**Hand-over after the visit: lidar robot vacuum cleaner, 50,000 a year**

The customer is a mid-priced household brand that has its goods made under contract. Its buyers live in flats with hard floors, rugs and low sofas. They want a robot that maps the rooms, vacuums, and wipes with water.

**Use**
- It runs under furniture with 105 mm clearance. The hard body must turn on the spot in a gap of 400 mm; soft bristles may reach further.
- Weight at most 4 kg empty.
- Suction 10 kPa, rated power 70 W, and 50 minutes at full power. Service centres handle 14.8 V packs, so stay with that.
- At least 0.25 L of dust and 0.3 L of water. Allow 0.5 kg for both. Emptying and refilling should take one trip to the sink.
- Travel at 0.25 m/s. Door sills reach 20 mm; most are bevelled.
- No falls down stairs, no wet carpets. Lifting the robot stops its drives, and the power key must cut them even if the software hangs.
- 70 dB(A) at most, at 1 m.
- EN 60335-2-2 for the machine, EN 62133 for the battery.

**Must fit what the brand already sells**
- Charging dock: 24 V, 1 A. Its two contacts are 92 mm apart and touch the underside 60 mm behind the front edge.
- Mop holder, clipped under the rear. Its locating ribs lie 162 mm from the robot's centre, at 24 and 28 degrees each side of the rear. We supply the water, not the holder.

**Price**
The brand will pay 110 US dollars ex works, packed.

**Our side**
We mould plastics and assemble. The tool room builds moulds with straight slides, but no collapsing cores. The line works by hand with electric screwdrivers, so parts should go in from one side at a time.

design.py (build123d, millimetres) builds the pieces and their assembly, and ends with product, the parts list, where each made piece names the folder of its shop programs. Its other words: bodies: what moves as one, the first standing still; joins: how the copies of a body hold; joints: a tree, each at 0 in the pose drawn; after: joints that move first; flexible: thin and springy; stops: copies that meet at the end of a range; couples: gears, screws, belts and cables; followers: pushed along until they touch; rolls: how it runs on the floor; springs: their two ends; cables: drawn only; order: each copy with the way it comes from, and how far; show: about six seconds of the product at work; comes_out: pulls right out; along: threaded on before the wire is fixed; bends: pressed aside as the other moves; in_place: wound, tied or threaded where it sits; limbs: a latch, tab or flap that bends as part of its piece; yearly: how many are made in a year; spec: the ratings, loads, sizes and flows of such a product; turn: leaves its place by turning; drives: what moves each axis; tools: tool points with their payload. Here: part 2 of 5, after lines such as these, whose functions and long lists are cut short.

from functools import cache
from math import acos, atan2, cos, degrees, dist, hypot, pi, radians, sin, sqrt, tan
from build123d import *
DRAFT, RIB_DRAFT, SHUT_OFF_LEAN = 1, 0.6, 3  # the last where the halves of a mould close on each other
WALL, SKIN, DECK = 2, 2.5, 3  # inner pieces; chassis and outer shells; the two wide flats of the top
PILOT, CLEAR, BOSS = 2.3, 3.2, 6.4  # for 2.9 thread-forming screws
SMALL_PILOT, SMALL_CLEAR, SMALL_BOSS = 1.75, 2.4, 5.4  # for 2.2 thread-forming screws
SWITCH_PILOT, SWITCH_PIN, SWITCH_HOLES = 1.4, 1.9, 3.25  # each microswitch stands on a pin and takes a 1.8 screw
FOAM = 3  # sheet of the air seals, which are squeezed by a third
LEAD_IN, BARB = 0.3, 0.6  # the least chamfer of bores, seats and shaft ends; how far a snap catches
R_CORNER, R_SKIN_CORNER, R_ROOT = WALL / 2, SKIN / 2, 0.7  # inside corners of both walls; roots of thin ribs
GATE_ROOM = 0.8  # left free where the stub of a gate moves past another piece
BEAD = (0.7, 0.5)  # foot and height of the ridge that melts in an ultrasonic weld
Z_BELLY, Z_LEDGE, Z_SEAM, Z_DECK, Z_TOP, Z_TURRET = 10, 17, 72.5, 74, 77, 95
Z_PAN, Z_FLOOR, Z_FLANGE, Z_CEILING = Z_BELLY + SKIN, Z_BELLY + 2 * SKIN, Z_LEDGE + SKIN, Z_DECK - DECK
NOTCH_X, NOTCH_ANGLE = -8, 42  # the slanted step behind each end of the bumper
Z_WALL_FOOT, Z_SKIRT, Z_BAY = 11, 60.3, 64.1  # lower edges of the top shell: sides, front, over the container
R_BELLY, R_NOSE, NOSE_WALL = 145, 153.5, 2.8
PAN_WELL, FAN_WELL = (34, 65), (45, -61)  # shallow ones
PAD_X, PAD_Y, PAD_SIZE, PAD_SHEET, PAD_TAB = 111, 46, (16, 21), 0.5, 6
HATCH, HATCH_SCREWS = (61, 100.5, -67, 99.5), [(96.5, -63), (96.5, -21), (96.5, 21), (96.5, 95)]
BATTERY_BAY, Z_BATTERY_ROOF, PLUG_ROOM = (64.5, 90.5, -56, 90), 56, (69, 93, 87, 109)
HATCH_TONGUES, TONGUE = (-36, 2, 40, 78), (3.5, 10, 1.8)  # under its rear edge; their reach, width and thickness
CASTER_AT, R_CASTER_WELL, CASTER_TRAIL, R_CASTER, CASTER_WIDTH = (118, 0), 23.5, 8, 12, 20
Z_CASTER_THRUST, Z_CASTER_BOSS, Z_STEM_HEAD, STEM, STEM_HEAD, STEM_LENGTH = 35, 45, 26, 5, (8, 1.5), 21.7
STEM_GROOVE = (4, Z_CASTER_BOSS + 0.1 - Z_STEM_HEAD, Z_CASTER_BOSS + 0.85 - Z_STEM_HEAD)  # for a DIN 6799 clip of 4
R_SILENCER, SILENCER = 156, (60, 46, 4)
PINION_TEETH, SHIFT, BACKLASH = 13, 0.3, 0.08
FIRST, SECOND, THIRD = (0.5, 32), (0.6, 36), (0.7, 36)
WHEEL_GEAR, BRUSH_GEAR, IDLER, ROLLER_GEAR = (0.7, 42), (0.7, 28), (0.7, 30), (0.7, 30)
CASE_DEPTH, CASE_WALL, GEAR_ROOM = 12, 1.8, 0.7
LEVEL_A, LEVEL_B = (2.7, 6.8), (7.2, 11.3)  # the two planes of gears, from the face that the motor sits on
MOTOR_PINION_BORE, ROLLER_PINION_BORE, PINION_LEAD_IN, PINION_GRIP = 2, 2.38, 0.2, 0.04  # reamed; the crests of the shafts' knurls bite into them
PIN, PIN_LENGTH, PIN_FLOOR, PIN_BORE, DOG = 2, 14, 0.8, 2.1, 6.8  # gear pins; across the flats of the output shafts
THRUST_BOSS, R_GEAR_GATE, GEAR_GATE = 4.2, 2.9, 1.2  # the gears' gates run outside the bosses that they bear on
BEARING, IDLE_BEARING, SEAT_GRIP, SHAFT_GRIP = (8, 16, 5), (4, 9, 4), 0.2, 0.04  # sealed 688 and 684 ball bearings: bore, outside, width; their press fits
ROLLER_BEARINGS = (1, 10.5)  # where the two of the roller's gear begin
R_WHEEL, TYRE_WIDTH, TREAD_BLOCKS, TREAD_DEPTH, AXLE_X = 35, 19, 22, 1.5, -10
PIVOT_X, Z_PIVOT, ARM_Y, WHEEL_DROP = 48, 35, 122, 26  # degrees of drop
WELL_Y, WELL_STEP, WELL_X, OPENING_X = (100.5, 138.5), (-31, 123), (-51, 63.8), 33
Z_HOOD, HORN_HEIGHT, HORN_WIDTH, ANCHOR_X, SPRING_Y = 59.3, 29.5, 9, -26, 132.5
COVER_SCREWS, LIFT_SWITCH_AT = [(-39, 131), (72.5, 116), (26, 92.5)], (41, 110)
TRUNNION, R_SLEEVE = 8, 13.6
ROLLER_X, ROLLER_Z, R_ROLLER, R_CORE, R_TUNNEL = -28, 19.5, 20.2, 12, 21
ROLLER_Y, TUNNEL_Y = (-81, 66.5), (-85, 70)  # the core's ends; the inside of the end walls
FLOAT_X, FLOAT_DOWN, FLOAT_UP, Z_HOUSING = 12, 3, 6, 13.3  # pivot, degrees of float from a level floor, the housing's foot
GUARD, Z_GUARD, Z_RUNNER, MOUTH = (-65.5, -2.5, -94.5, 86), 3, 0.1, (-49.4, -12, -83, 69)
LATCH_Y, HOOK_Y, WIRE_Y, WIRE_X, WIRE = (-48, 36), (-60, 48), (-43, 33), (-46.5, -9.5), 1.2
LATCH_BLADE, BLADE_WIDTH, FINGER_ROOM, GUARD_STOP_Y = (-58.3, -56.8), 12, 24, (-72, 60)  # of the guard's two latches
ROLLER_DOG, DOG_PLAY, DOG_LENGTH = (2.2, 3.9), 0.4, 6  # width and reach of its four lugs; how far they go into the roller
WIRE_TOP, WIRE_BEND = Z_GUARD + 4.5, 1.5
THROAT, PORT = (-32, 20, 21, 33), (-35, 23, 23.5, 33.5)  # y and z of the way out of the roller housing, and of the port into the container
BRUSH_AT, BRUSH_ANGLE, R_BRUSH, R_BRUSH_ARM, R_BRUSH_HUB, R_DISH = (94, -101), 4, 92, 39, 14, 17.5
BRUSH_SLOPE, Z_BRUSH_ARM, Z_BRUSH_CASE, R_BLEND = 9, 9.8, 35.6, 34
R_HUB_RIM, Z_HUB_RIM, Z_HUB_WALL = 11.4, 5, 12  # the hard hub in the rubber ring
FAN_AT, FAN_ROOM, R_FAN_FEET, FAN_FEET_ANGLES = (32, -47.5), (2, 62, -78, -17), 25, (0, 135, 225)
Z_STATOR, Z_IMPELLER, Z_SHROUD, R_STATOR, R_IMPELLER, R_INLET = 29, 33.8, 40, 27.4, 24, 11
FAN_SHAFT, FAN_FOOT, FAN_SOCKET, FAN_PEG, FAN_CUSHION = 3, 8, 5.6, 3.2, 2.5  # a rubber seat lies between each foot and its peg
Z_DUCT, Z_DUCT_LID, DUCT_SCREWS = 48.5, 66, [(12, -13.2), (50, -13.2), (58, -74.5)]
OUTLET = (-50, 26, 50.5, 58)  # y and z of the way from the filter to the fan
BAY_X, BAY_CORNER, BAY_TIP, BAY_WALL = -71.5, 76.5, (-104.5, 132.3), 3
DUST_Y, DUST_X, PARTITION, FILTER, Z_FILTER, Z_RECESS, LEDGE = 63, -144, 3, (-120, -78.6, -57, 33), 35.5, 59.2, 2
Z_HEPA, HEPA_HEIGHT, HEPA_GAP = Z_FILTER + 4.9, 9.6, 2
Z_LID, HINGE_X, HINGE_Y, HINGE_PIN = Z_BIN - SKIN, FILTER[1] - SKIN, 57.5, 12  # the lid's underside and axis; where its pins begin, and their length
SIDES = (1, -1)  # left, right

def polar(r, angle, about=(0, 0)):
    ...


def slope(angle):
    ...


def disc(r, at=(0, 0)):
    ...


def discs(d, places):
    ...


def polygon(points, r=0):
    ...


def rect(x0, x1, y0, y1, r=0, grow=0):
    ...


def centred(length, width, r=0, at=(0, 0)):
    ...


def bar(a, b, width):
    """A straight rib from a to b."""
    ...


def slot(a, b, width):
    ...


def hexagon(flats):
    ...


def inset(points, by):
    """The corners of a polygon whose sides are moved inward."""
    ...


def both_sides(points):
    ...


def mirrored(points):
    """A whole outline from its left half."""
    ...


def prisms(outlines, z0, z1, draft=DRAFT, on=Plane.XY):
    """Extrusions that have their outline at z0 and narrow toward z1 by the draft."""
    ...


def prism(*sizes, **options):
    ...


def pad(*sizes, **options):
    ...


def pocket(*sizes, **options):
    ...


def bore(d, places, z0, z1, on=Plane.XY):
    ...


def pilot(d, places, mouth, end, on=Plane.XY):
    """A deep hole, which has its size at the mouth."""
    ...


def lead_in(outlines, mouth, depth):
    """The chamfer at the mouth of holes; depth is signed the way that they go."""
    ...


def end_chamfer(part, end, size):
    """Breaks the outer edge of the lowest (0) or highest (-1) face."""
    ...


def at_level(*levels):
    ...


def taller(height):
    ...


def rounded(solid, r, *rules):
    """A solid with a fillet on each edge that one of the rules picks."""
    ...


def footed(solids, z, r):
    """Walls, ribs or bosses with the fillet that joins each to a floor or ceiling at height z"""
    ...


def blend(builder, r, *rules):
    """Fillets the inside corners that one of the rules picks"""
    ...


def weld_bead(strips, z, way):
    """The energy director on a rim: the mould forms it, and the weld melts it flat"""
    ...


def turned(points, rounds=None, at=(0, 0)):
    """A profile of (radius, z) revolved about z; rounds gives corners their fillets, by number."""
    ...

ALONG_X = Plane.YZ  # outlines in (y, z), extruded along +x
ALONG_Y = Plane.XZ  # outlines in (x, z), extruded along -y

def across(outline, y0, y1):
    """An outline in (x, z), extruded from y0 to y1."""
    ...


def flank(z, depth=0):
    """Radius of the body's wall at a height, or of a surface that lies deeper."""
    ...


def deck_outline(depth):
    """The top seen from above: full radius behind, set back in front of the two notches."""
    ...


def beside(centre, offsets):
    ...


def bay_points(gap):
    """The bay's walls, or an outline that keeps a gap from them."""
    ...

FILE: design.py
def make_filler_plug():
    with BuildPart() as plug:
        add(turned([(0, -6.6), (6, -6.6), (6.2, 0), (10.7, 0), (10.7, -2), (8.45, -2), (8.4, -7), (7.4, -8.2), (0, -8.2)]))
        pad(centred(1.6, 13.4), -6.6, -0.4)  # finger tab
        bore(0.8, [(3.5, 0)], -8.2, -6.6)  # lets air in as the pump draws
    return plug.part


def make_filter_gasket():
    """Glued round the outlet inside the container; the filter tray and the lid's skirt close against it"""
    with BuildPart() as gasket:
        with BuildSketch():
            add([rect(FILTER[2] + 2, FILTER[3] - 2, OUTLET[2] - 4.5, Z_LID), rect(0.5 - DUST_Y, DUST_Y - 0.5, OUTLET[3] - 1, Z_LID)])
            add(rect(*OUTLET, 2), mode=Mode.SUBTRACT)
        extrude(amount=FOAM)
    return gasket.part


FILTER_SIZE = (FILTER[1] - FILTER[0] - 3.8, FILTER[3] - FILTER[2] - 3.8)
HEPA_SIZE = (FILTER_SIZE[0] + 0.5 - 2 * HEPA_GAP, FILTER_SIZE[1] + 0.5 - 2 * HEPA_GAP)


def make_hepa_seal():
    """Round the HEPA filter, so that no air passes it by"""
    with BuildPart() as seal:
        with BuildSketch():
            RectangleRounded(HEPA_SIZE[0] + 6, HEPA_SIZE[1] + 6, 2)
            RectangleRounded(*HEPA_SIZE, 1, mode=Mode.SUBTRACT)
        extrude(amount=FOAM)
    return seal.part


def make_inlet_flap():
    """Glued along its upper edge; the air lifts it, and it closes the inlet when the fan stops"""
    with BuildPart() as flap:
        with BuildSketch():
            add(rect(PORT[0] - 3, PORT[1] + 3, PORT[2] - 2, PORT[3] + 8, 1))
        extrude(amount=1)
    return flap.part


# ---- Side brush
def brush_parting(shift=0):
    """All under the cone that the arms' middles lie on."""
    return turned([(0, -20), (72, -20), (70, Z_BRUSH_ARM + shift - 70 * slope(BRUSH_SLOPE)), (R_BRUSH_HUB + 0.5, Z_BRUSH_ARM + shift - (R_BRUSH_HUB + 0.5) * slope(BRUSH_SLOPE)),
                   (0, Z_BRUSH_ARM + shift - (R_BRUSH_HUB + 0.5) * slope(BRUSH_SLOPE))])


def tuft_root(reach):
    line = Plane((0, 0, Z_BRUSH_ARM), x_dir=(0, 1, 0), z_dir=(1, 0, -slope(BRUSH_SLOPE)))
    return prism(disc(1.5), R_BRUSH_ARM - 10, reach, 0, on=line)


def make_brush_hub():
    """The hard core of the side brush: the shaft's end bears on the floor of its socket, and the screw clamps that floor"""
    floor = Z_BRUSH_CASE - BRUSH_SHAFT_END
    top, wall = floor + 5.3, R_HUB_RIM - 0.6
    with BuildPart() as hub:
        add(turned([(0, floor - WALL), (3.3, floor - WALL), (3.4, 3.4), (10, 3.4), (R_HUB_RIM, 4), (R_HUB_RIM, Z_HUB_RIM), (wall, Z_HUB_RIM), (wall - 0.1, Z_HUB_WALL),
                    (wall - 1.6, Z_HUB_WALL), (wall - 1.7, 5.6), (6.3, 5.6), (6.1, top), (0, top)]))
        pad([Rot(0, 0, 60 * k) * rect(wall - 1, R_HUB_RIM - 0.05, -0.8, 0.8) for k in range(6)], Z_HUB_RIM, Z_HUB_WALL, RIB_DRAFT)  # key the ring
        pocket(hexagon(DOG + 0.05), top, floor, RIB_DRAFT)
        lead_in(hexagon(DOG + 0.05), top, -0.5)
        bore(CLEAR, [(0, 0)], 0, top)
    return hub.part


def make_side_brush():
    """The soft ring and arms, moulded over hub and tufts."""
    waist, top = Z_BRUSH_ARM - (R_BRUSH_HUB + 0.5) * slope(BRUSH_SLOPE), Z_HUB_WALL + 1.3
    with BuildPart() as brush:
        add(turned([(R_HUB_RIM, 4), (R_BRUSH_HUB, 5), (R_BRUSH_HUB, waist), (R_BRUSH_HUB - 0.2, top), (9.6, top), (9.5, Z_HUB_WALL), (10, Z_HUB_WALL), (10, 4.5), (R_HUB_RIM, 4.5)], {1: 3}))
        add(make_brush_hub(), mode=Mode.SUBTRACT)
        layer = brush_parting(2.3) - brush_parting(-2.3)
        roots = [polygon(mirrored([(R_BRUSH_HUB - 2, 5.5), (R_BRUSH_HUB + 4, 2.9), (R_BRUSH_ARM, 2.7)]))]
        add([Rot(0, 0, 120 * k) * (layer & prism(roots, 0, 20, 0)) for k in range(3)])
        tab = polygon(mirrored([(R_BRUSH_HUB - 2, 4), (R_BRUSH_HUB + 2.5, 1.4), (R_BRUSH_HUB + 8.5, 3.2)]))  # to pull it off by
        add(Rot(0, 0, 60) * ((brush_parting(1.1) - brush_parting(-1.1)) & prism(tab, 0, 20, 0)))
        add([Rot(0, 0, 120 * k) * tuft_root(R_BRUSH_ARM + 5) for k in range(3)], mode=Mode.SUBTRACT)
    return brush.part


def make_bristle_tuft():
    start = R_BRUSH_ARM + 1.5
    middle = Z_BRUSH_ARM - start * slope(BRUSH_SLOPE)
    with BuildPart() as tuft:
        with BuildSketch(Plane.XZ):
            with BuildLine():
                ThreePointArc((start, middle + 1.6), (64, 2.3), (R_BRUSH, 1.6))
                Polyline((R_BRUSH, 1.6), (R_BRUSH, 0.05), (72, 0.05))
                ThreePointArc((72, 0.05), (56, 0.5), (start, middle - 1.6))
                Line((start, middle - 1.6), (start, middle + 1.6))
            make_face()
        extrude(amount=8, both=True)
        fan = polygon(mirrored([(start, 1.7), (60, 2.7), (R_BRUSH - 0.5, 6.3)]))
        gaps = [polygon([(50 + 3 * abs(k), k * 0.55), (R_BRUSH, k * 1.6 - 0.3), (R_BRUSH, k * 1.6 + 0.3)]) for k in range(-3, 4)]
        add(prism(fan - gaps, -1, 10, 0), mode=Mode.INTERSECT)
        add(tuft_root(start + 1.5))
    return tuft.part


# ---- Gears and gear cases
def teeth(module, count, shift):
    """An involute outline with a tooth on +x."""
    pitch = module * count / 2
    base, tip, root = pitch * cos(radians(20)), pitch + module * (1 + shift), pitch - module * (1.25 - shift)
    involute = lambda angle: tan(angle) - angle
    thick = module * (pi / 2 + 2 * shift * slope(20) - BACKLASH)
    half = lambda r: degrees(thick / (2 * pitch) + involute(radians(20)) - involute(acos(min(1, base / r))))
    start = max(base, root)
    radii = (start, 0.6 * start + 0.4 * tip, tip)
    edges = []
    for k in range(count):
        a, b = 360 * k / count, 360 * (k + 1) / count
        up, down = [polar(r, a - half(r)) for r in radii], [polar(r, a + half(r)) for r in radii[::-1]]
        edges += [Edge.make_three_point_arc(*up), Edge.make_line(up[2], down[0]), Edge.make_three_point_arc(*down)]
        gap = [down[2], *([polar(root, a + half(start) + 0.5), polar(root, b - half(start) - 0.5)] if root < base else []), polar(start, b - half(start))]
        edges += [Edge.make_line(p, q) for p, q in zip(gap, gap[1:])]
    return Face(Wire(edges))


def tip_radius(gear, shift=-SHIFT):
    return gear[0] * (gear[1] / 2 + 1 + shift)


def centres(gear, mate=PINION_TEETH):
    return gear[0] * (gear[1] + mate) / 2


def meeting(a, from_a, b, from_b, side):
    """The point at two distances from two points."""
    d = dist(a, b)
    return polar(from_a, degrees(atan2(b[1] - a[1], b[0] - a[0]) + side * acos((from_a**2 + d**2 - from_b**2) / (2 * from_a * d))), a)


def wheel_train():
    first = polar(centres(FIRST), 30)
    second, axle = polar(centres(SECOND), 10, first), (PIVOT_X - AXLE_X, 0)
    return [(0, 0), first, second, meeting(second, centres(THIRD), axle, centres(WHEEL_GEAR), -1), axle]


def brush_train():
    third = polar(centres(BRUSH_GEAR), -125)
    second = polar(centres(THIRD), -35, third)
    first = polar(centres(SECOND), -15, second)
    return [polar(centres(FIRST), -95, first), first, second, third, (0, 0)]


def roller_train():
    second, roller = polar(centres(SECOND), 15), (FLOAT_X - ROLLER_X, ROLLER_Z - Z_PIVOT)
    return [(0, 0), second, meeting(second, centres(IDLER), roller, centres(IDLER, ROLLER_GEAR[1]), 1), roller]


R_MOTOR_ROOM, FINGER_ANGLE = 12.5, 90 + WHEEL_DROP
STAGES = [tip_radius(gear) for gear in (FIRST, SECOND, THIRD)]
# each case: the shafts from motor to output, what turns about them, the lid's screws, the motor's boss, screw circle and thread
WHEEL_CASE = dict(shafts=wheel_train(), radii=[R_MOTOR_ROOM, *STAGES, tip_radius(WHEEL_GEAR)], ears=[polar(16.2, FINGER_ANGLE), (19, -8.5), (42.5, 16.5), (70.5, -14.5)], boss=6.2, holes=8.5, thread=3)
BRUSH_CASE = dict(shafts=brush_train(), radii=[11.3, *STAGES, tip_radius(BRUSH_GEAR)], ears=[(14.5, -7.5), (1.5, -38), (-20, -24.5)], boss=6.2, holes=8.5, thread=2)
ROLLER_CASE = dict(shafts=roller_train(), radii=[R_MOTOR_ROOM, STAGES[1], tip_radius(IDLER), tip_radius(ROLLER_GEAR, SHIFT)], ears=[(-11.5, 11.5), (21.5, 17.5), (55, -11)], boss=10, holes=8, thread=2.5)
BRUSH_TABS, ROLLER_TABS = [(-13, -38), (-21.5, 2), (30, -51)], [(20, -16), (49.5, 2.5)]


def nearest(case, at):
    return min(zip(case["shafts"], case["radii"]), key=lambda s: dist(s[0], at) - s[1])[0]


def case_outlines(case):
    rounds = [disc(r + GEAR_ROOM + CASE_WALL, at) for at, r in zip(case["shafts"], case["radii"])]
    return rounds + discs(5.6, case["ears"]) + [bar(at, nearest(case, at), 4.4) for at in case["ears"]]


def motor_turn(case):
    (x0, y0), (x1, y1) = case["shafts"][:2]
    return degrees(atan2(y1 - y0, x1 - x0)) + 90


def motor_screws(case):
    return [polar(side * case["holes"], motor_turn(case), case["shafts"][0]) for side in SIDES]


def cup_features(case):
    pins = case["shafts"][1:-1]
    pad(case_outlines(case), CASE_DEPTH, 0)
    rooms = prisms([disc(r + GEAR_ROOM, at) for at, r in zip(case["shafts"], case["radii"])], CASE_DEPTH, WALL)
    add([rounded(room, R_CORNER, at_level(WALL)) for room in rooms], mode=Mode.SUBTRACT)
    pad(discs(THRUST_BOSS, pins), WALL, LEVEL_A[0] - 0.2, 0)
    bore(PIN - 0.02, pins, PIN_FLOOR, CASE_DEPTH)
    lead_in(discs(PIN - 0.02, pins), LEVEL_A[0] - 0.2, -LEAD_IN)
    pilot(SMALL_PILOT, case["ears"], CASE_DEPTH, 1.5)
    bore(case["boss"] + 0.1, case["shafts"][:1], 0, WALL)
    lead_in(discs(case["boss"] + 0.1, case["shafts"][:1]), 0, LEAD_IN)
    bore(case["thread"] + 0.3, motor_screws(case), 0, WALL)


def lid_features(case):
    pins = case["shafts"][1:-1]
    pad(case_outlines(case), CASE_DEPTH, CASE_DEPTH + WALL, 0)
    room = [(at, r + GEAR_ROOM - 0.15) for at, r in zip(case["shafts"], case["radii"])]
    pad([disc(r, at) for at, r in room], CASE_DEPTH, CASE_DEPTH - 0.45, 40)  # lip, which is its own lead-in
    pocket([disc(r - 1.2, at) for at, r in room], CASE_DEPTH, CASE_DEPTH - 1, 0)
    pad(discs(THRUST_BOSS, pins), CASE_DEPTH, LEVEL_B[1] + 0.2, 0)
    pad(discs(5, pins), CASE_DEPTH + WALL, PIN_FLOOR + PIN_LENGTH + 1.1, 0)
    bore(PIN_BORE, pins, LEVEL_B[1], PIN_FLOOR + PIN_LENGTH + 0.1)
    lead_in(discs(PIN_BORE, pins), LEVEL_B[1] + 0.2, 0.6)
    bore(SMALL_CLEAR, case["ears"], CASE_DEPTH - 1, CASE_DEPTH + WALL)


def bearing_seat(bearing, at, mouth, shoulder):
    """Eight crush ribs hold the outer ring, whatever the moulding's scatter."""
    crests = (bearing[1] - SEAT_GRIP) / 2
    pocket(disc(bearing[1] / 2 + 0.1, at) - discs(2, [polar(crests + 1, 22.5 + 45 * k, at) for k in range(8)]), mouth, shoulder, 0)
    lead_in(disc(crests - 0.05, at), mouth, 0.55 if shoulder > mouth else -0.55)


def pin_bore():
    bore(PIN_BORE, [(0, 0)], 0, CASE_DEPTH)
    lead_in(disc(PIN_BORE / 2), LEVEL_A[0], LEAD_IN)
    lead_in(disc(PIN_BORE / 2), LEVEL_B[1], -LEAD_IN)


def trunnion(z0, shoulder, z1):
    """A hollow stub on the z axis, from z0."""
    pad(disc(TRUNNION / 2 + 1.5), z0, shoulder)
    pad(disc(TRUNNION / 2), shoulder, z1, 0)
    pocket(disc(2.3), z1, z0)


def gear_web(gear, shift, level, hub):
    """A rim of teeth on a web that is thinned from both faces."""
    rim, (z0, z1) = tip_radius(gear, shift) - 2.25 * gear[0] - 1.5, level
    pad(teeth(*gear, shift), z0, z1, 0)
    pocket(disc(rim) - disc(hub), z0, z0 + 1.1, 3)
    pocket(disc(rim) - disc(hub), z1, z1 - 1.1, 3)


def cluster(gear, module):
    """A wheel on level A with its pinion on level B."""
    with BuildPart() as part:
        gear_web(gear, -SHIFT, LEVEL_A, 3)
        pad(teeth(module, PINION_TEETH, SHIFT), LEVEL_A[1] - 1.1, LEVEL_B[1], 0)
        pin_bore()
    return part.part


def make_first_gear():
    return cluster(FIRST, SECOND[0])


def make_second_gear():
    return cluster(SECOND, THIRD[0])


def make_third_gear():
    return cluster(THIRD, WHEEL_GEAR[0])


PINION_Z = (2.5, 7)


def pinion(module, hole):
    with BuildPart() as part:
        pad(teeth(module, PINION_TEETH, SHIFT), *PINION_Z, 0)
        bore(hole, [(0, 0)], *PINION_Z)
        chamfer(part.edges().filter_by(GeomType.CIRCLE).filter_by(lambda e: e.is_closed).sort_by(Axis.Z)[0], PINION_LEAD_IN)
    return part.part


def make_motor_pinion():
    return pinion(FIRST[0], MOTOR_PINION_BORE)


def make_roller_pinion():
    return pinion(SECOND[0], ROLLER_PINION_BORE)


def make_idler_gear():
    with BuildPart() as gear:
        gear_web(IDLER, -SHIFT, LEVEL_B, R_GEAR_GATE + GEAR_GATE / 2 + 0.1)
        pad(disc(2.8), LEVEL_B[0], LEVEL_A[0])
        pin_bore()
    return gear.part


def make_wheel_gear():
    with BuildPart() as gear:
        gear_web(WHEEL_GEAR, -SHIFT, LEVEL_B, 5.2)
        pad(disc(5.1), LEVEL_B[0], -1, RIB_DRAFT)
        pad(disc(4), -1, -3.9, 0)  # seat of the 688 bearing
        pad(disc(4), -3.9, -6, RIB_DRAFT)
        pad(hexagon(DOG), -6, -12.9, RIB_DRAFT)
        pad(disc(4), LEVEL_B[1], CASE_DEPTH + WALL, 0)  # runs in the lid
        pad(disc(5), LEVEL_B[1], CASE_DEPTH - 0.2, 0)
        end_chamfer(gear, 0, 0.5)
        end_chamfer(gear, -1, LEAD_IN)
        pocket(disc(2.4), CASE_DEPTH + WALL, -1)
        pilot(PILOT, [(0, 0)], -13, -3.5)
    return gear.part


def dog_section(play):
    """Four lugs with radial flanks, which centre the roller as they drive it."""
    width, reach = ROLLER_DOG[0] + 2 * play, ROLLER_DOG[1] + play
    return ((centred(20, width) + centred(width, 20)).face() & disc(reach)).face()


def make_roller_gear():
    (inner, outer), (d, _, width) = ROLLER_BEARINGS, BEARING
    cap, journal, seat = ROLLER_Y[1] + WALL - CASE_Y, disc((d + SHAFT_GRIP) / 2), 2.9
    with BuildPart() as gear:
        gear_web(ROLLER_GEAR, SHIFT, LEVEL_B, 5.2)
        pocket(disc(5.3), LEVEL_B[1], outer, 0)  # the shoulders touch the inner rings only
        pad(disc(5.2), LEVEL_B[0], inner + width)
        pad(journal, inner + width, inner + width - seat, 0)
        pad(journal, inner + width - seat, cap + 0.5, RIB_DRAFT)
        pad(dog_section(0), cap + 0.5, cap - DOG_LENGTH, RIB_DRAFT)
        pad(journal, outer, outer + seat, 0)
        pad(journal, outer + seat, outer + width + 0.3, RIB_DRAFT)
        end_chamfer(gear, 0, 0.4)
        end_chamfer(gear, -1, LEAD_IN)
        pocket(disc(2.3), outer + width + 0.3, cap + 2.5)
    return gear.part


BRUSH_SHAFT_END = CASE_DEPTH + WALL + 12.8
Z_BRUSH_GEAR = LEVEL_B[0] + 0.5  # its back stays off the third gear's wheel, whatever the shaft's end play


def make_brush_gear():
    with BuildPart() as gear:
        gear_web(BRUSH_GEAR, -SHIFT, (Z_BRUSH_GEAR, LEVEL_B[1]), 5.2)
        pad(disc(5.1), LEVEL_B[1], CASE_DEPTH - 0.1, 0)
        pad(disc(4.2), CASE_DEPTH - 0.1, BRUSH_SHAFT_END - 5.5, RIB_DRAFT)
        pad(hexagon(DOG), BRUSH_SHAFT_END - 5.5, BRUSH_SHAFT_END, RIB_DRAFT)
        end_chamfer(gear, -1, 0.5)
        pocket(disc(2.3), Z_BRUSH_GEAR, BRUSH_SHAFT_END - 11)
        pilot(PILOT, [(0, 0)], BRUSH_SHAFT_END, BRUSH_SHAFT_END - 9.5)
    return gear.part


# ---- Wheel modules; the arm's own z points outward from the tyre, x to the rear
@cache
def make_left_gear_arm():
    axle = WHEEL_CASE["shafts"][-1]
    with BuildPart() as arm:
        pad(Rot(0, 0, FINGER_ANGLE) * rect(R_SLEEVE - 0.5, 21.8, -1.2, 1.2), CASE_DEPTH, -11, RIB_DRAFT)  # finger for the lift switch
        pad(rect(-HORN_WIDTH / 2, HORN_WIDTH / 2, 13, HORN_HEIGHT + 4.5, 2), CASE_DEPTH, CASE_DEPTH - 3, 0)  # horn for the spring
        pad(polygon([(0, 13), (0, 20), (HORN_WIDTH / 2, 20), (13, 13)]), CASE_DEPTH, CASE_DEPTH - 3, 0)  # its gusset
        cup_features(WHEEL_CASE)
        pocket([disc(1.5, (0, HORN_HEIGHT)), rect(-1.5, 0.2, HORN_HEIGHT, HORN_HEIGHT + 5)], 0, CASE_DEPTH, 0)  # the spring's hook drops in, and pulls under the overhang
        pad(disc(R_SLEEVE + 1.1), 0, WELL_Y[0] + 0.3 - ARM_Y, RIB_DRAFT)  # sleeve round the motor: the inner pivot
        pad(disc(R_SLEEVE), WELL_Y[0] + 0.3 - ARM_Y, WELL_Y[0] - SKIN - ARM_Y, 0)
        add(rounded(prism(disc(12.3), 0, WELL_Y[0] - SKIN - ARM_Y, -RIB_DRAFT), 0.9, at_level(0)), mode=Mode.SUBTRACT)  # as round as the can's edge
        pad(disc(10.2, axle), 0, -7.3)
        blend(arm, R_CORNER, lambda edge: at_level(0)(edge) and edge.center().X > axle[0] / 2)
        pocket(disc(8.3, axle), -1, WALL, -DRAFT)
        bearing_seat(BEARING, axle, -1, -6)
        bore(13.4, [axle], -6, -7.3)
    return arm.part


@cache
def make_left_arm_lid():
    with BuildPart() as lid:
        lid_features(WHEEL_CASE)
        trunnion(CASE_DEPTH + WALL, WELL_Y[1] - 0.3 - ARM_Y, WELL_Y[1] + WALL - ARM_Y)
        bore(8.2, WHEEL_CASE["shafts"][-1:], CASE_DEPTH - 1, CASE_DEPTH + WALL)
        lead_in(discs(8.2, WHEEL_CASE["shafts"][-1:]), CASE_DEPTH, LEAD_IN)
    return lid.part


def make_right_gear_arm():
    return mirror(make_left_gear_arm(), Plane.XZ)


def make_right_arm_lid():
    return mirror(make_left_arm_lid(), Plane.XZ)


TYRE_Z = (-1 - TYRE_WIDTH, -1)

@cache
def make_wheel_hub():
    z0, z1 = TYRE_Z[0] + 1, TYRE_Z[1] - 1
    with BuildPart() as hub:
        pad(disc(29), z1, z0)
        pad([Rot(0, 0, 45 * k) * rect(28, 30, -1, 1) for k in range(8)], z1, z0)  # key the tyre
        add(rounded(prism(disc(26.8), z1, z0 + WALL), R_CORNER, at_level(z0 + WALL)), mode=Mode.SUBTRACT)
        pad([Rot(0, 0, 60 * k) * rect(5, 27, -0.7, 0.7) for k in range(6)], z0 + WALL, -8, RIB_DRAFT)
        pad(disc(5.9), z0 + WALL, -6.6)
        pad(disc(5.1), -6.6, -6, 0)
        pocket(hexagon(DOG + 0.1), -6, -13, RIB_DRAFT)
        lead_in(hexagon(DOG + 0.1), -6, -LEAD_IN)
        pocket(disc(3.4), z0, -15)
        bore(CLEAR, [(0, 0)], z0, -6)
    return hub.part


def make_tyre():
    """A row of chevrons between two rows of shoulder blocks."""
    z0, z1 = TYRE_Z
    middle, pitch, root = (z0 + z1) / 2, 360 / TREAD_BLOCKS, R_WHEEL - TREAD_DEPTH
    chevron_block = polygon([(-1.7, middle), (-3.4, middle + 3), (2.2, middle + 3), (4, middle), (2.2, middle - 3), (-3.4, middle - 3)])
    shoulders = [polygon([(-2.2, middle + side * 5.7), (-3.6, middle + side * 10), (2.2, middle + side * 10), (3.6, middle + side * 5.7)]) for side in SIDES]
    with BuildPart() as tyre:
        add(turned([(27.6, z0), (root, z0), (root, z1), (27.6, z1)], {1: 1, 2: 1}))
        tread = Rot(0, 0, 180) * turned([(root - 1, z0 + 0.3), (R_WHEEL - 0.9, z0 + 0.5), (R_WHEEL, z0 + 5.3), (R_WHEEL, z1 - 5.3), (R_WHEEL - 0.9, z1 - 0.5), (root - 1, z1 - 0.3)])
        for turn, outline in ((0, chevron_block), *[(pitch / 2, shoulder) for shoulder in shoulders]):
            one = tread & prism(outline, R_WHEEL + 0.1, root - 0.6, -28, on=ALONG_X)
            add([Rot(0, 0, turn + k * pitch) * one for k in range(TREAD_BLOCKS)])
        add(make_wheel_hub(), mode=Mode.SUBTRACT)
    return tyre.part


def well_outline(grow, front=WELL_X[1], r=0):
    (x, y), (y0, y1) = WELL_STEP, WELL_Y
    return polygon(inset([(WELL_X[0], y0), (front, y0), (front, y1), (x, y1), (x, y), (WELL_X[0], y)], -grow), r)


def pivot_bores(side):
    """The seats of the wheel arm and of the roller housing: half in the chassis, half in the wheel cover."""
    y0, y1 = WELL_Y
    return [across(disc(R_SLEEVE + 0.15, (PIVOT_X, Z_PIVOT)), side * (y0 - 4), side * (y0 + 1)),
            across(disc(TRUNNION / 2 + 0.15, (PIVOT_X, Z_PIVOT)), side * (y1 - 1), side * (y1 + 3)),
            across(disc(TRUNNION / 2 + 0.15, (FLOAT_X, Z_PIVOT)), side * (y0 - 4), side * (y0 + 1))]


def tyre_hood(grow):
    r = R_WHEEL + 1 + grow
    side = (disc(r, (AXLE_X, Z_PIVOT)) + polygon([(WELL_X[0] - grow, Z_PIVOT), (WELL_X[0] - grow + 0.1, Z_PIVOT + 4), polar(r, 148, (AXLE_X, Z_PIVOT)), (AXLE_X, Z_PIVOT)])).face()
    return across(side, 90, 130) & prism(rect(-60, 40, WELL_Y[0] - grow, WELL_STEP[1] + grow), Z_PIVOT, Z_TOP, RIB_DRAFT)


Z_ANCHOR = Z_PIVOT + HORN_HEIGHT + 4.5


@cache
def make_left_wheel_cover():
    wall, under = 2.1, Z_HOOD - 1.8
    box = rect(WELL_STEP[0], WELL_X[1], *WELL_Y)
    screw, pin = beside(LIFT_SWITCH_AT, [(0, side * SWITCH_HOLES) for side in SIDES])
    stop = PIVOT_X - HORN_WIDTH / 2 / cos(radians(WHEEL_DROP)) - (Z_HOOD - Z_PIVOT) * slope(WHEEL_DROP)
    with BuildPart() as cover:
        pad(rect(WELL_STEP[0], WELL_X[1], *WELL_Y, 2, wall), Z_PIVOT, Z_HOOD, RIB_DRAFT)
        add(tyre_hood(wall))
        pad([slot(at, (min(max(at[0], WELL_STEP[0]), WELL_X[1]), max(at[1], WELL_Y[0])), 7.4) for at in COVER_SCREWS], Z_PIVOT, Z_PIVOT + WALL, 0)
        add([prism(box, Z_PIVOT, under, RIB_DRAFT), tyre_hood(0)], mode=Mode.SUBTRACT)
        blend(cover, wall / 2, lambda edge: edge.length > 3)
        add(pivot_bores(1), mode=Mode.SUBTRACT)
        bore(CLEAR, COVER_SCREWS, Z_PIVOT, Z_PIVOT + WALL)
        pocket([rect(stop, PIVOT_X + 6, SPRING_Y - 2.3, SPRING_Y + 2.3), disc(3, (LIFT_SWITCH_AT[0] - 8, LIFT_SWITCH_AT[1]))], Z_HOOD, under, 0)  # the slot's end stops the drop
        pocket(rect(AXLE_X + 6, stop - 3.5, SPRING_Y - 3.3, SPRING_Y + 3.3, 1), Z_HOOD, under, 0)  # the spring dips here as the wheel drops
        ear = WHEEL_CASE["ears"][2]
        pad(rect(PIVOT_X - ear[0] - 2, PIVOT_X - ear[0] + 2, ARM_Y + 4, WELL_Y[1] + 1), under, Z_PIVOT + ear[1] + 2.8, RIB_DRAFT)  # the arm's upper stop
        pad(disc(SWITCH_PIN / 2, pin), under, under - 4, 0)
        pad(disc(2.2, screw), Z_HOOD, under + 5)
        pilot(SWITCH_PILOT, [screw], under, under + 5)
        pad(disc(2.9, (ANCHOR_X, SPRING_Y)), Z_HOOD, Z_ANCHOR - 0.6)
        pad(disc(2.7, (ANCHOR_X, SPRING_Y)), Z_ANCHOR - 0.6, Z_ANCHOR, 35)
        pilot(PILOT, [(ANCHOR_X, SPRING_Y)], Z_ANCHOR, under)
    return cover.part


def make_right_wheel_cover():
    return mirror(make_left_wheel_cover(), Plane.XZ)


# ---- Caster
def make_caster_fork():
    rim, half = R_CASTER_WELL - 1, CASTER_WIDTH / 2 + 0.5
    with BuildPart() as fork:
        add(turned([(0, 7.5), (rim - 5, 7.5), (rim - 0.2, 10), (rim, 22), (rim - 1.6, 22), (rim - 1.8, 11), (rim - 5.4, 9.3), (0, 9.3)], {1: 6, 2: 3, 5: 2, 6: 4}))
        room = (rect(-30, 5.5, -half, half) & disc(rim - 1.5)).face()
        outline = rect(-30, 7.3, -half - 1.8, half + 1.8, R_CORNER + 1.8)
        pad((outline & disc(rim - 0.5)).face(), 8, Z_STEM_HEAD + WALL)
        add(footed(prism(outline, 8, 15), 9.3, R_CORNER)[0] & prism(disc(rim - 4), 8, 15, 0))
        add(footed(prism(disc(5), Z_STEM_HEAD + WALL, Z_CASTER_THRUST), Z_STEM_HEAD + WALL, R_CORNER))
        add(rounded(prism(room, 7, Z_STEM_HEAD), R_CORNER, at_level(Z_STEM_HEAD), taller(10)), mode=Mode.SUBTRACT)
        bore(STEM - 0.1, [(0, 0)], Z_STEM_HEAD, Z_STEM_HEAD + 5)
        pocket(disc(STEM / 2), Z_STEM_HEAD + 5, Z_CASTER_THRUST, -DRAFT)
        add(caster_axle_holes(), mode=Mode.SUBTRACT)
        pocket([centred(3, 4, 1, (-CASTER_TRAIL, side * (half + 3.9))) for side in SIDES], 7, R_CASTER - 2, 0)  # show the axle's ends
    return fork.part


def caster_axle_holes():
    axle = (-CASTER_TRAIL, R_CASTER)
    return [across(disc(1.45, axle), side * 9, side * 15) + across(disc(1.7, axle), side * 15, side * 50) for side in SIDES]


def make_caster_roller():
    half = CASTER_WIDTH / 2
    with BuildPart() as roller:
        with BuildSketch(Plane.XZ):
            with BuildLine():
                Polyline((R_CASTER - 2, half - 0.5), (3.4, half - 0.5), (3.4, half), (1.65, half), (1.55, 0), (1.65, -half), (3.4, -half), (3.4, 0.5 - half), (R_CASTER - 2, 0.5 - half))
                ThreePointArc((R_CASTER - 2, 0.5 - half), (R_CASTER, 0), (R_CASTER - 2, half - 0.5))
            make_face()
        revolve(axis=Axis.Z)
        for side in SIDES:
            pocket(disc(R_CASTER - 3.4) - disc(3.5), side * half, side * 1.2)
    return roller.part


def make_caster_stem():
    (head, height), (groove, z0, z1) = STEM_HEAD, STEM_GROOVE
    with BuildPart() as stem:
        add(turned([(0, -height), (head / 2, -height), (head / 2, 0), (STEM / 2, 0), (STEM / 2, STEM_LENGTH - 0.4), (STEM / 2 - 0.4, STEM_LENGTH), (0, STEM_LENGTH)], {1: 0.4}))
        pocket(disc(STEM) - disc(groove / 2), z0, z1, 0)
    return stem.part


# ---- Main roller
CASE_Y = TUNNEL_Y[1] + WALL
HOUSING_BOSSES = [(FLOAT_X - x, Z_PIVOT + z) for x, z in ROLLER_TABS]
HOUSING_FLANGE = (-62, -4)
REST_X, HOUSING_RESTS = (-63.5, -55.5), [(GUARD[2] - 4, TUNNEL_Y[0] - 6), (GUARD[3] + 6, CASE_Y)]  # the tip and the root of each
Z_REST = Z_PIVOT + (Z_FLOOR - Z_PIVOT + (FLOAT_X - REST_X[0]) * sin(radians(FLOAT_DOWN))) / cos(radians(FLOAT_DOWN))


def tunnel(grow, y0, y1):
    r = R_TUNNEL + grow
    lean = (ROLLER_Z - Z_HOUSING) * slope(DRAFT)
    with BuildSketch() as section:
        with BuildLine():
            Polyline((ROLLER_X - r, ROLLER_Z + 0.4), (ROLLER_X - r - lean, Z_HOUSING), (ROLLER_X + r + lean, Z_HOUSING), (ROLLER_X + r, ROLLER_Z + 0.4))
            ThreePointArc((ROLLER_X + r, ROLLER_Z + 0.4), (ROLLER_X, ROLLER_Z + r), (ROLLER_X - r, ROLLER_Z + 0.4))
        make_face()
    return across(section.sketch.face(), y0, y1)


def housing_openings():
    """The throat, the hole for the drive and the seat of the bearing block."""
    return [prism(rect(*THROAT, 2), ROLLER_X - 10, -70, -RIB_DRAFT, on=ALONG_X), across(disc(4.5, (ROLLER_X, ROLLER_Z)), TUNNEL_Y[1] - 1, CASE_Y + 1),
            prism(rect(ROLLER_X - 7, ROLLER_X + 7, TUNNEL_Y[0] + 1, TUNNEL_Y[0] - 8), ROLLER_Z + 7, 5, -RIB_DRAFT)]


def rest_rooms():
    """Under the two rests, which meet the chassis at the bottom of the float."""
    return prisms([rect(REST_X[0] - 0.5, REST_X[1] + 0.5, 1.01 * tip, root) for tip, root in HOUSING_RESTS], Z_REST, 0, -SHUT_OFF_LEAN)


def make_roller_housing():
    y0, y1 = TUNNEL_Y
    stop = Z_PIVOT + (Z_DUCT - Z_PIVOT - (FLOAT_X - ROLLER_X) * sin(radians(FLOAT_UP))) / cos(radians(FLOAT_UP))
    with BuildPart() as housing:
        add(tunnel(WALL, y0 - 4, CASE_Y) & prism(rect(-60, 0, y0 - 3.1, 100), Z_HOUSING, 50, RIB_DRAFT))
        pad(rect(*HOUSING_FLANGE, y0 - 6, CASE_Y), Z_HOUSING, Z_HOUSING + WALL, 0)
        blend(housing, R_CORNER, lambda edge: edge.center().X < ROLLER_X - R_TUNNEL)
        rests = prisms([rect(*REST_X, tip, 0.96 * root) for tip, root in HOUSING_RESTS], Z_HOUSING, Z_REST + SKIN)
        add([rest - room for rest, room in zip(rests, rest_rooms())])
        pocket([rect(LATCH_BLADE[0] - 0.3, LATCH_BLADE[1] + 2, y - BLADE_WIDTH / 2 - 0.5, y + BLADE_WIDTH / 2 + 0.5) for y in LATCH_Y], Z_HOUSING, Z_HOUSING + WALL, 0)  # for the guard's latches
        pad(rect(*THROAT, 3, 1.6), ROLLER_X - 12, -57, RIB_DRAFT, on=ALONG_X)
        pad(rect(-51, ROLLER_X, THROAT[0] - 1.6, THROAT[1] + 1.6), Z_HOUSING, THROAT[2], 0)
        arm = polygon([(-14, Z_HOUSING), (-2, Z_HOUSING), (FLOAT_X + 6, Z_HOUSING), (FLOAT_X + 5.7, Z_PIVOT + 5.7), (FLOAT_X - 4, Z_PIVOT + 5.7), (-14, 33)])
        add(across(arm, y0 - 6, y0 - 1) & prism(rect(-20, 30, y0 - 6, y0 - 2.5), Z_HOUSING, 50, RIB_DRAFT))
        add(Pos(FLOAT_X, 0, Z_PIVOT) * ALONG_Y.location * housing_stub())
        pad(discs(SMALL_BOSS, HOUSING_BOSSES), -y1, -CASE_Y - CASE_DEPTH + WALL, on=ALONG_Y)
        pad(rect(ROLLER_X - 1.6, ROLLER_X, -60, -40), ROLLER_Z + R_TUNNEL + 1, stop - 0.17, 0)  # meets the duct at the top of the float
        room = tunnel(0, y0 - 1, y1 + 1) & prism(rect(-60, 0, y0, y1), Z_HOUSING, 50, RIB_DRAFT)
        add([rounded(room, R_CORNER, lambda edge: edge.length < 100 and not at_level(Z_HOUSING)(edge)), *housing_openings()], mode=Mode.SUBTRACT)
        pilot(SMALL_PILOT, HOUSING_BOSSES, -CASE_Y - CASE_DEPTH + WALL, -CASE_Y - 1, on=ALONG_Y)
    return housing.part


def housing_stub():
    with BuildPart() as stub:
        trunnion(-TUNNEL_Y[0] + 5, WELL_Y[0] - SKIN - 0.3, WELL_Y[0])
    return stub.part


def make_roller_gear_case():
    with BuildPart() as case:
        pad([slot(at, nearest(ROLLER_CASE, at), 6.4) for at in ROLLER_TABS], CASE_DEPTH, CASE_DEPTH - WALL, 0)
        cup_features(ROLLER_CASE)
        bore(SMALL_CLEAR, ROLLER_TABS, 0, CASE_DEPTH)
        axle, floor = ROLLER_CASE["shafts"][-1], ROLLER_BEARINGS[0]
        pad(disc(9.9, axle), WALL, floor + BEARING[2])
        bearing_seat(BEARING, axle, floor + BEARING[2], floor)
        bore(13.4, [axle], 0, floor)
    return case.part


def make_roller_gear_lid():
    with BuildPart() as lid:
        lid_features(ROLLER_CASE)
        trunnion(CASE_DEPTH + WALL, WELL_Y[0] - SKIN - 0.3 - CASE_Y, WELL_Y[0] - CASE_Y)
        axle, floor = ROLLER_CASE["shafts"][-1], ROLLER_BEARINGS[1] + BEARING[2]
        pad(disc(9.8, axle), CASE_DEPTH - 0.45, floor + 1, 0)
        bearing_seat(BEARING, axle, CASE_DEPTH - 0.45, floor)
        bore(13.4, [axle], floor, floor + 1)
    return lid.part


ROLLER_LENGTH, CORE_HOLE = ROLLER_Y[1] - ROLLER_Y[0], 11
FOOT = (7.6, 9.1, 4.9)  # the strips' foot: from and to radius, half width


def core_section():
    slots = [Rot(0, 0, 90 * k) * polygon(mirrored([(FOOT[0] - 0.1, FOOT[2] + 0.1), (FOOT[1] + 0.1, FOOT[2] + 0.1), (FOOT[1] + 0.1, 4), (13, 4)])) for k in range(4)]
    return (disc(R_CORE) - slots - centred(CORE_HOLE, CORE_HOLE, 1)).face()


def make_roller_core():
    with BuildPart() as core:
        pad(core_section(), 0, ROLLER_LENGTH, 0)
    return core.part


def chevron(along):
    """How far blades and tufts stand off their strip's middle."""
    return 2.9 - 5.8 * abs(2 * along / ROLLER_LENGTH - 1)


def make_roller_blade():
    """Lies along x, and stands on z = 0."""
    spine = [(x, chevron(x)) for x in (0.4, ROLLER_LENGTH / 2, ROLLER_LENGTH - 0.4)]
    with BuildPart() as blade:
        pad(rect(0.1, ROLLER_LENGTH - 0.1, -FOOT[2], FOOT[2]), 0, FOOT[1] - FOOT[0], 0)
        pad(polygon([(x, y + 0.8) for x, y in spine] + [(x, y - 0.8) for x, y in spine[::-1]]), FOOT[1] - FOOT[0], R_ROLLER - FOOT[0], 1.5)
        pocket([centred(4, 12, at=(y - ROLLER_Y[0], 0)) for y in WIRE_Y], 15, 7.8)  # clear the guard's wires
    return blade.part


def make_bristle_strip():
    spots = [x for x in (2.8 + 4.3 * k for k in range(34)) if all(abs(x + ROLLER_Y[0] - y) > 4 for y in WIRE_Y)]
    with BuildPart() as strip:
        pad(rect(0.1, ROLLER_LENGTH - 0.1, -FOOT[2], FOOT[2]), 0, FOOT[1] - FOOT[0], 0)
        with Locations(*[(x, 0.9 * chevron(x), FOOT[1] - FOOT[0]) for x in spots]):
            Cone(1, 1.8, R_ROLLER - FOOT[1], align=(Align.CENTER, Align.CENTER, Align.MIN))
    return strip.part


def cap_features(cap):
    plug = centred(CORE_HOLE - 0.1, CORE_HOLE - 0.1, 1.2)
    pad(disc(R_CORE + 1.5), 0, WALL, 0)
    pad(plug, 0, -3, 0)
    pad(plug, -3, -6.5)
    end_chamfer(cap, 0, 0.5)


def make_drive_cap():
    socket = Rot(0, 0, 45) * dog_section(DOG_PLAY)  # the play lets the roller tilt off its dog
    with BuildPart() as cap:
        cap_features(cap)
        pocket(socket, WALL, WALL - DOG_LENGTH - 0.5, RIB_DRAFT)
        lead_in(socket, WALL, -0.4)
    return cap.part


IDLE_SEAT = WALL + 1.3  # from the core's end to its bearing


def make_idle_cap():
    with BuildPart() as cap:
        cap_features(cap)
        pad(disc(R_CORE + 1.5) - disc(R_CORE + 0.3), WALL, WALL + 1.6, 0)  # keeps hair from the bearing
        pad(disc(2.7), WALL, IDLE_SEAT, 0)
        pad(disc((IDLE_BEARING[0] + SHAFT_GRIP) / 2), IDLE_SEAT, IDLE_SEAT + IDLE_BEARING[2] + LEAD_IN, 0)
        end_chamfer(cap, -1, LEAD_IN)
        pocket(centred(7, 7, 1), -6.5, 0)
    return cap.part


def make_bearing_block():
    with BuildPart() as block:
        pad(rect(-8.5, 8.5, -6.8, 8.5, 1), 0, 1.5, 0)
        pad(rect(-6.9, 6.9, -6.8, 6.9, 0.5), 1.5, 4.5, 0)
        pad(disc(6), 4.5, 5.3, 0)
        bearing_seat(IDLE_BEARING, (0, 0), 5.3, 1)
        bore(7.4, [(0, 0)], 0, 1)
    return block.part


GUARD_TOP, GUARD_CATCH = Z_HOUSING - 0.1, Z_HOUSING + WALL + 0.1


def guard_room():
    """Its inside, which runs out at one end for the gear case."""
    x0, x1, y0, y1 = GUARD
    tub = rounded(prism(rect(x0 + 2.2, x1 - 2.2, y0 + 2.2, y1 - 1.6, 3), Z_HOUSING, Z_GUARD + WALL, 3), R_CORNER, at_level(Z_GUARD + WALL))
    return [tub, prism(rect(-46.3, -9.7, CASE_Y, y1 + 1), Z_HOUSING, Z_GUARD + WALL, SHUT_OFF_LEAN), prism(rect(-11, x1 + 1, CASE_Y - 0.5, y1 + 1), Z_HOUSING, Z_HOUSING - 1)]


def blade_taper(y):
    """A latch narrows toward its barb, so that the mould closes on a slope beside it."""
    return prism(centred(10, BLADE_WIDTH, at=(LATCH_BLADE[0], y)), Z_GUARD, GUARD_CATCH + 3, SHUT_OFF_LEAN)


def guard_windows():
    """The finger's room behind each latch, and the openings under the barbs of the two hooks."""
    front = HOUSING_FLANGE[1]
    room = lambda y, draft: prism(rect(GUARD[0] - 1, LATCH_BLADE[0], y - FINGER_ROOM / 2, y + FINGER_ROOM / 2), Z_GUARD, GUARD_CATCH, draft)
    fingers = [room(y, SHUT_OFF_LEAN) + (room(y, RIB_DRAFT) & blade_taper(y)) for y in LATCH_Y]
    return fingers + prisms([rect(front - 1.2, front + 0.35, y - 6, y + 6) for y in HOOK_Y], Z_GUARD, GUARD_CATCH, RIB_DRAFT)


def make_roller_guard():
    x0, x1, y0, y1 = GUARD
    floor, catch, front, (back, face) = Z_GUARD + WALL, GUARD_CATCH, HOUSING_FLANGE[1], LATCH_BLADE
    tip = back - 0.3 - BARB
    latch = polygon([(tip, Z_GUARD), (face + 0.2, Z_GUARD), (face, catch + 2.4), (back + 0.4, catch + 2.4), (tip, catch + 0.5)])
    hook = polygon([(x1, GUARD_TOP), (front, GUARD_TOP), (front, catch), (front - 0.5, catch), (front - 0.5, catch + 0.5), (front + 0.4, catch + 2.2), (x1 - 0.15, catch + 2.2)])
    rear = HOUSING_FLANGE[0] - 0.05
    stop = polygon([(x0 + 0.3, floor), (rear + 0.1, floor), (rear, catch - 0.4), (rear - 1, catch + 1), (x0 + 0.6, catch + 1)])
    runner = polygon([(x0 + 3, Z_GUARD), (x0 + 8, Z_RUNNER), (ROLLER_X + 6, Z_RUNNER), (x1 - 6, Z_GUARD)])
    legs = [(x, y) for x in WIRE_X for y in WIRE_Y]
    with BuildPart() as guard:
        pad(rect(*GUARD, 5), GUARD_TOP, Z_GUARD + 4)
        pad(rect(*GUARD, 4.9, -0.1), Z_GUARD + 4, Z_GUARD, 18)
        add(guard_room(), mode=Mode.SUBTRACT)
        # the suction chamber is closed behind, at both ends and round the hooks' windows; the idle end's wall carries the bearing block
        ends = [rect(MOUTH[0] - 1, x1 - 1.5, *y) for y in ((TUNNEL_Y[0] - 0.3, TUNNEL_Y[0] - 2.5), (TUNNEL_Y[1] - 0.4, TUNNEL_Y[1] + 1.5))]
        walls = prisms([rect(MOUTH[0] - 1.8, MOUTH[0], y0 + 1.5, CASE_Y - 0.5), *ends], floor, GUARD_TOP)
        chamber = prism(rect(MOUTH[0] - 0.9, x1 + 2, TUNNEL_Y[0] - 1.4, TUNNEL_Y[1] + 0.5), Z_GUARD, Z_HOUSING, 0)
        add([*walls, *[(foot - chamber) & prism(rect(*GUARD, 4, -1), floor, floor + WALL, 0) for foot in footed(walls, floor, R_CORNER)]])
        pad([rect(front - 3, front, y - 7.6, y + 7.6) for y in HOOK_Y], floor, GUARD_TOP)
        pocket(centred(14.4, 4, at=(ROLLER_X, TUNNEL_Y[0] - 1.5)), ROLLER_Z - 6.9, GUARD_TOP, 0)
        pocket(rect(*MOUTH, 1.5), floor, Z_GUARD, 0)
        pad([disc(1.8, (WIRE_X[1], y)) for y in WIRE_Y], floor, WIRE_TOP, 0)
        pad([slot((MOUTH[0], y), (WIRE_X[0], y), 3.6) & rect(MOUTH[0] - 1, 0, -100, 100) for y in WIRE_Y], Z_GUARD, WIRE_TOP)
        bore(WIRE + 0.06, legs, Z_GUARD, WIRE_TOP)
        add([across(runner, y - 0.9, y + 0.9) for y in (MOUTH[2] - 1.5, MOUTH[3] + 1.5)])  # the housing rides on these
        # two latches, each on a bridge that twists as a finger presses it toward the roller, and two hooks in front
        pad([rect(x0 + 1.5, back - 0.5, y + side * (FINGER_ROOM / 2 - 0.8), y + side * (FINGER_ROOM / 2 + 1.6)) for y in LATCH_Y for side in SIDES], floor, GUARD_TOP)
        pocket([rect(face + 0.3, face + 1.5, y - FINGER_ROOM / 2, y + FINGER_ROOM / 2) for y in LATCH_Y], Z_GUARD, floor, 0)
        pocket([rect(front - 1, x1 + 1, y - 6, y + 6) for y in HOOK_Y], Z_GUARD, Z_GUARD + 4.5, RIB_DRAFT)
        add([across(latch, y - 10, y + 10) & blade_taper(y) for y in LATCH_Y] + [across(hook, y - 5.5, y + 5.5) for y in HOOK_Y])
        add([across(stop, y - 5, y + 5) & prism(centred(20, 8, at=(rear, y)), floor, catch + 2) for y in GUARD_STOP_Y])  # behind the housing's flange, so that no barb can slide off
        add(guard_windows(), mode=Mode.SUBTRACT)
    return guard.part


def make_guard_wire():
    x0, x1 = WIRE_X
    with BuildPart() as wire:
        with BuildLine(Plane.XZ) as path:
            FilletPolyline((x0, WIRE_TOP), (x0, Z_GUARD - WIRE), (x1, Z_GUARD - WIRE), (x1, WIRE_TOP), radius=WIRE_BEND)
        with BuildSketch(Plane((x0, 0, WIRE_TOP))):
            Circle(WIRE / 2)
        sweep(path=path.line)
    return wire.part


def scraper_section():
    """Its foot is glued under the guard; its blade slopes down to the floor behind the roller, and ramps the dirt up."""
    return polygon([(-5.6, Z_GUARD), (0, Z_GUARD), (4, 0.5), (4, 0), (3.2, 0), (-0.6, Z_GUARD - 1.2), (-5.6, Z_GUARD - 1.2)])


def make_guard_lip():
    with BuildPart() as lip:
        pad(scraper_section(), 0, MOUTH[3] - MOUTH[2], 0)
    return lip.part


BOOT_X, BOOT_FLARE, BOOT_LIP = BAY_X + BAY_WALL - 0.3, 2.5, 0.8  # the lip is thin and lies flat, so that it can't wedge on the wall


def make_throat_boot():
    """Its sleeve is glued on the roller housing; its thin lip wipes over the port as the housing floats"""
    y0, y1, z0, z1 = PORT
    z0, z1 = z0 - (FLOAT_X - BOOT_X) * sin(radians(FLOAT_UP)), z1 + (FLOAT_X - BOOT_X) * sin(radians(FLOAT_DOWN))
    outside, root, inside = rect(*THROAT, 4, 2.4), rect(*THROAT, 3.7, 2.1), rect(*THROAT, 2.6, 1.1)
    lip, mouth = rect(y0 - 1, y1 + 1, z0, z1, 4, 1.1), rect(y0 - 1, y1 + 1, z0, z1, 3.7, 0.8)
    with BuildPart() as boot:
        pad(lip, 0, BOOT_LIP, 0)
        loft([Pos(0, 0, BOOT_LIP) * lip, Pos(0, 0, BOOT_FLARE) * outside])
        pad(outside, BOOT_FLARE, -53 - BOOT_X, RIB_DRAFT)
        loft([mouth, Pos(0, 0, BOOT_FLARE - BOOT_LIP) * root], mode=Mode.SUBTRACT)
        pocket(inside, BOOT_FLARE - BOOT_LIP, 20, 0)
    return boot.part


# ---- Side brush gearbox; its own z points down
def make_brush_gear_case():
    with BuildPart() as case:
        cup_features(BRUSH_CASE)
    return case.part


def make_brush_gear_lid():
    with BuildPart() as lid:
        pad([slot(at, nearest(BRUSH_CASE, at), 7) for at in BRUSH_TABS], CASE_DEPTH, CASE_DEPTH + WALL, 0)
        lid_features(BRUSH_CASE)
        pad(disc(6), CASE_DEPTH + WALL, BRUSH_SHAFT_END - 5.7)
        add(turned([(0, CASE_DEPTH), (4.3 + LEAD_IN, CASE_DEPTH), (4.3, CASE_DEPTH + LEAD_IN), (4.15, BRUSH_SHAFT_END), (0, BRUSH_SHAFT_END)]), mode=Mode.SUBTRACT)
        bore(CLEAR, BRUSH_TABS, CASE_DEPTH, CASE_DEPTH + WALL)
    return lid.part


# ---- Fan and ducts
FAN_FEET = [polar(R_FAN_FEET, a) for a in FAN_FEET_ANGLES]


def make_fan_seat():
    """One of three bushes: the blower stands on these and under its foam gasket, and touches nothing hard."""
    inner, outer, top = FAN_PEG / 2 - 0.1, FAN_SOCKET / 2 + 0.1, FAN_CUSHION + 4
    with BuildPart() as seat:
        add(turned([(inner, 0), (FAN_FOOT / 2, 0), (FAN_FOOT / 2, FAN_CUSHION), (outer, FAN_CUSHION), (outer, top - 0.8), (outer - 0.5, top), (inner, top)]))
        lead_in(disc(inner), 0, 0.4)
    return seat.part


def make_fan_gasket():
    with BuildPart() as gasket:
        with BuildSketch():
            Circle(R_INLET + 4)
            Circle(R_INLET, mode=Mode.SUBTRACT)
        extrude(amount=FOAM)
    return gasket.part


DUCT_END = BAY_X + 4.6
SUCTION = [(DUCT_END - 6, OUTLET[0]), (-58, OUTLET[0]), (-44, -60), (44.5, -60), (44.5, -36.5), (-20, -36.5), (-58, OUTLET[1]), (DUCT_END - 6, OUTLET[1])]
EXHAUST = [(40, -62), (-48, -62), (-64.5, -74), (-75, -100), (-75, -144), (-56, -144), (-56, -102), (-48, -95), (22, -95), (40, -78)]
DUCT_LIMIT = [(80, 80), (DUCT_END, 80), (DUCT_END, -66), (-90, -66), (-90, -133), (80, -133)]


def duct_outline(grow):
    return ((polygon(inset(SUCTION, -grow)) + polygon(inset(EXHAUST, -grow))).face() & polygon(DUCT_LIMIT)).face()


def duct_channels():
    return prisms([polygon(SUCTION), polygon(EXHAUST)], Z_DUCT + WALL, Z_TOP, -RIB_DRAFT)


def duct_bead():
    walls = (polygon(inset(SUCTION, -1.35)) + polygon(inset(EXHAUST, -1.35))).face() - [polygon(inset(points, BEAD[0] - 1.35)) for points in (SUCTION, EXHAUST)]
    return weld_bead(walls & polygon(inset(DUCT_LIMIT, 0.3)), Z_DUCT_LID, 1)


def make_duct_tray():
    x0, x1, y0, y1 = FAN_ROOM
    with BuildPart() as tray:
        pad(duct_outline(2.4), Z_DUCT, Z_DUCT_LID, RIB_DRAFT)
        pad([rect(x0 - SKIN, x1 - 0.4, y0 - SKIN, y1 + SKIN), *[slot(at, (at[0], at[1] - 4), 8) for at in DUCT_SCREWS[:2]]], Z_DUCT, Z_DUCT + WALL, 0)
        add(duct_channels(), mode=Mode.SUBTRACT)
        blend(tray, R_CORNER, at_level(Z_DUCT + WALL))
        pocket([disc(R_INLET - 0.3, FAN_AT), rect(x0 + 1, 39, y0 + 0.5, -63, 2), *discs(CLEAR, DUCT_SCREWS)], Z_DUCT, Z_DUCT + WALL, 0)
    return tray.part


def make_duct_lid():
    with BuildPart() as lid:
        pad(duct_outline(2.2), Z_DUCT_LID, Z_DUCT_LID + WALL, 0)
        pad(rect(DUCT_END, DUCT_END + 1.6, OUTLET[0] + 0.1, OUTLET[1] - 0.1), Z_DUCT_LID, OUTLET[3], RIB_DRAFT)
        blend(lid, R_CORNER, lambda edge: edge.length > 10)
        for points in (SUCTION, EXHAUST):  # tongues of the weld
            pad((polygon(inset(points, 0)) - polygon(inset(points, 1.2))) & polygon(DUCT_LIMIT), Z_DUCT_LID, Z_DUCT_LID - 1.2, 0)
    return lid.part


def gasket(port):
    with BuildPart() as frame:
        with BuildSketch():
            add(rect(*port, 2, 4))
            add(rect(*port, 2), mode=Mode.SUBTRACT)
        extrude(amount=FOAM)
    return frame.part


def make_outlet_gasket():
    return gasket(OUTLET)


def make_inlet_gasket():
    return gasket(PORT)


def sheet(length, width, thickness):
    with BuildPart() as part:
        with BuildSketch():
            RectangleRounded(length, width, 1)
        extrude(amount=thickness)
    return part.part


def make_battery_pad():
    return sheet(16, 30, 2.5)


def make_silencer():
    return sheet(*SILENCER)


def make_foam_filter():
    return sheet(*FILTER_SIZE, 3)


# ---- Chassis and bottom cover
BRUSH_BOSSES = [(BRUSH_AT[0] + x, BRUSH_AT[1] - y) for x, y in BRUSH_TABS]
PADS, CUPS = both_sides([(PAD_X, PAD_Y)]), [PAN_WELL, FAN_WELL]
ROLLER_OPENING = (BAY_X + BAY_WALL + 0.1, GUARD[1] + 1.7, GUARD[2] - 0.8, GUARD[3] + 3)
Z_CASTER_ROOF = Z_CASTER_THRUST + 1


def nose_relief():
    """The room under the nose in which the bumper's strip and the side brush move."""
    belly = turned([(0, -1), (R_BELLY - 2, -1), (R_BELLY - 2, Z_BELLY), (R_BELLY - 0.3, Z_BELLY + 2), (R_BELLY, Z_LEDGE), (200, Z_LEDGE), (200, Z_LEDGE + 1), (0, Z_LEDGE + 1)], {4: R_CORNER})
    return prism(rect(NOTCH_X - 0.8, 200, -200, 200) & disc(199), 0, Z_LEDGE, SHUT_OFF_LEAN) - belly + prism(disc(R_DISH + 0.3, BRUSH_AT), 0, Z_LEDGE)


def hatch_outline(grow):
    return (rect(*HATCH, 4 + grow, grow) - disc(R_CASTER_WELL + 1.5 - grow, CASTER_AT)).face()


def wells(*sizes, **options):
    return [well_outline(*sizes, **options), well_outline(*sizes, **options).mirror(Plane.XZ)]


def ring(outer, inner, z0, z1):
    """A wall between two outlines, drafted on both faces."""
    return prism(outer, z0, z1, RIB_DRAFT) - prism(inner, z0, z1, -RIB_DRAFT)


def guides(angle, r, width, thickness, foot, seat, top):
    """Two grooved posts that a board or pad is dropped between; its back lies at radius r."""
    posts = prisms([rect(r - 2, r + thickness + 2, side * (width / 2 - 1.8), side * (width / 2 + 2)) for side in SIDES], foot, top, RIB_DRAFT)
    groove = prism(rect(r - 0.05, r + thickness + 0.05, -width / 2 - 0.1, width / 2 + 0.1), seat, top, -RIB_DRAFT)
    return [Rot(0, 0, angle) * (post - groove) for post in posts]


def cable_fork(at, way, foot, seat):
    """A slit post that holds two wires."""
    post = prism(centred(1.8, 4.8), foot, seat + 3, RIB_DRAFT) - prism(centred(4, 1.1), seat, seat + 3, -DRAFT)
    return Pos(*at) * Rot(0, 0, way) * post


def tongue_rooms(grow):
    """They clear the gate on a tongue's tip."""
    return [rect(HATCH[0] - TONGUE[0] - GATE_ROOM, BATTERY_BAY[0] - 1, y - TONGUE[1] / 2, y + TONGUE[1] / 2, 0, grow) for y in HATCH_TONGUES]


def bay_room():
    return prism(polygon(bay_points(0)), Z_BAY, Z_BELLY, -RIB_DRAFT)


def bay_ends():
    """The cone on which the bay's walls end, clear of the top shell."""
    return prism(disc(flank(Z_PAN, 4.2)), Z_PAN, Z_TOP, SHUT_OFF_LEAN)

def bay_ports():
    return prisms([rect(*PORT, 2), rect(*OUTLET, 2)], BAY_X - 10, BAY_X + BAY_WALL + 0.4, 0, on=ALONG_X)


def rear_outline():
    return (deck_outline(0.4) & rect(-200, NOTCH_X - 0.3, -200, 200)).face()
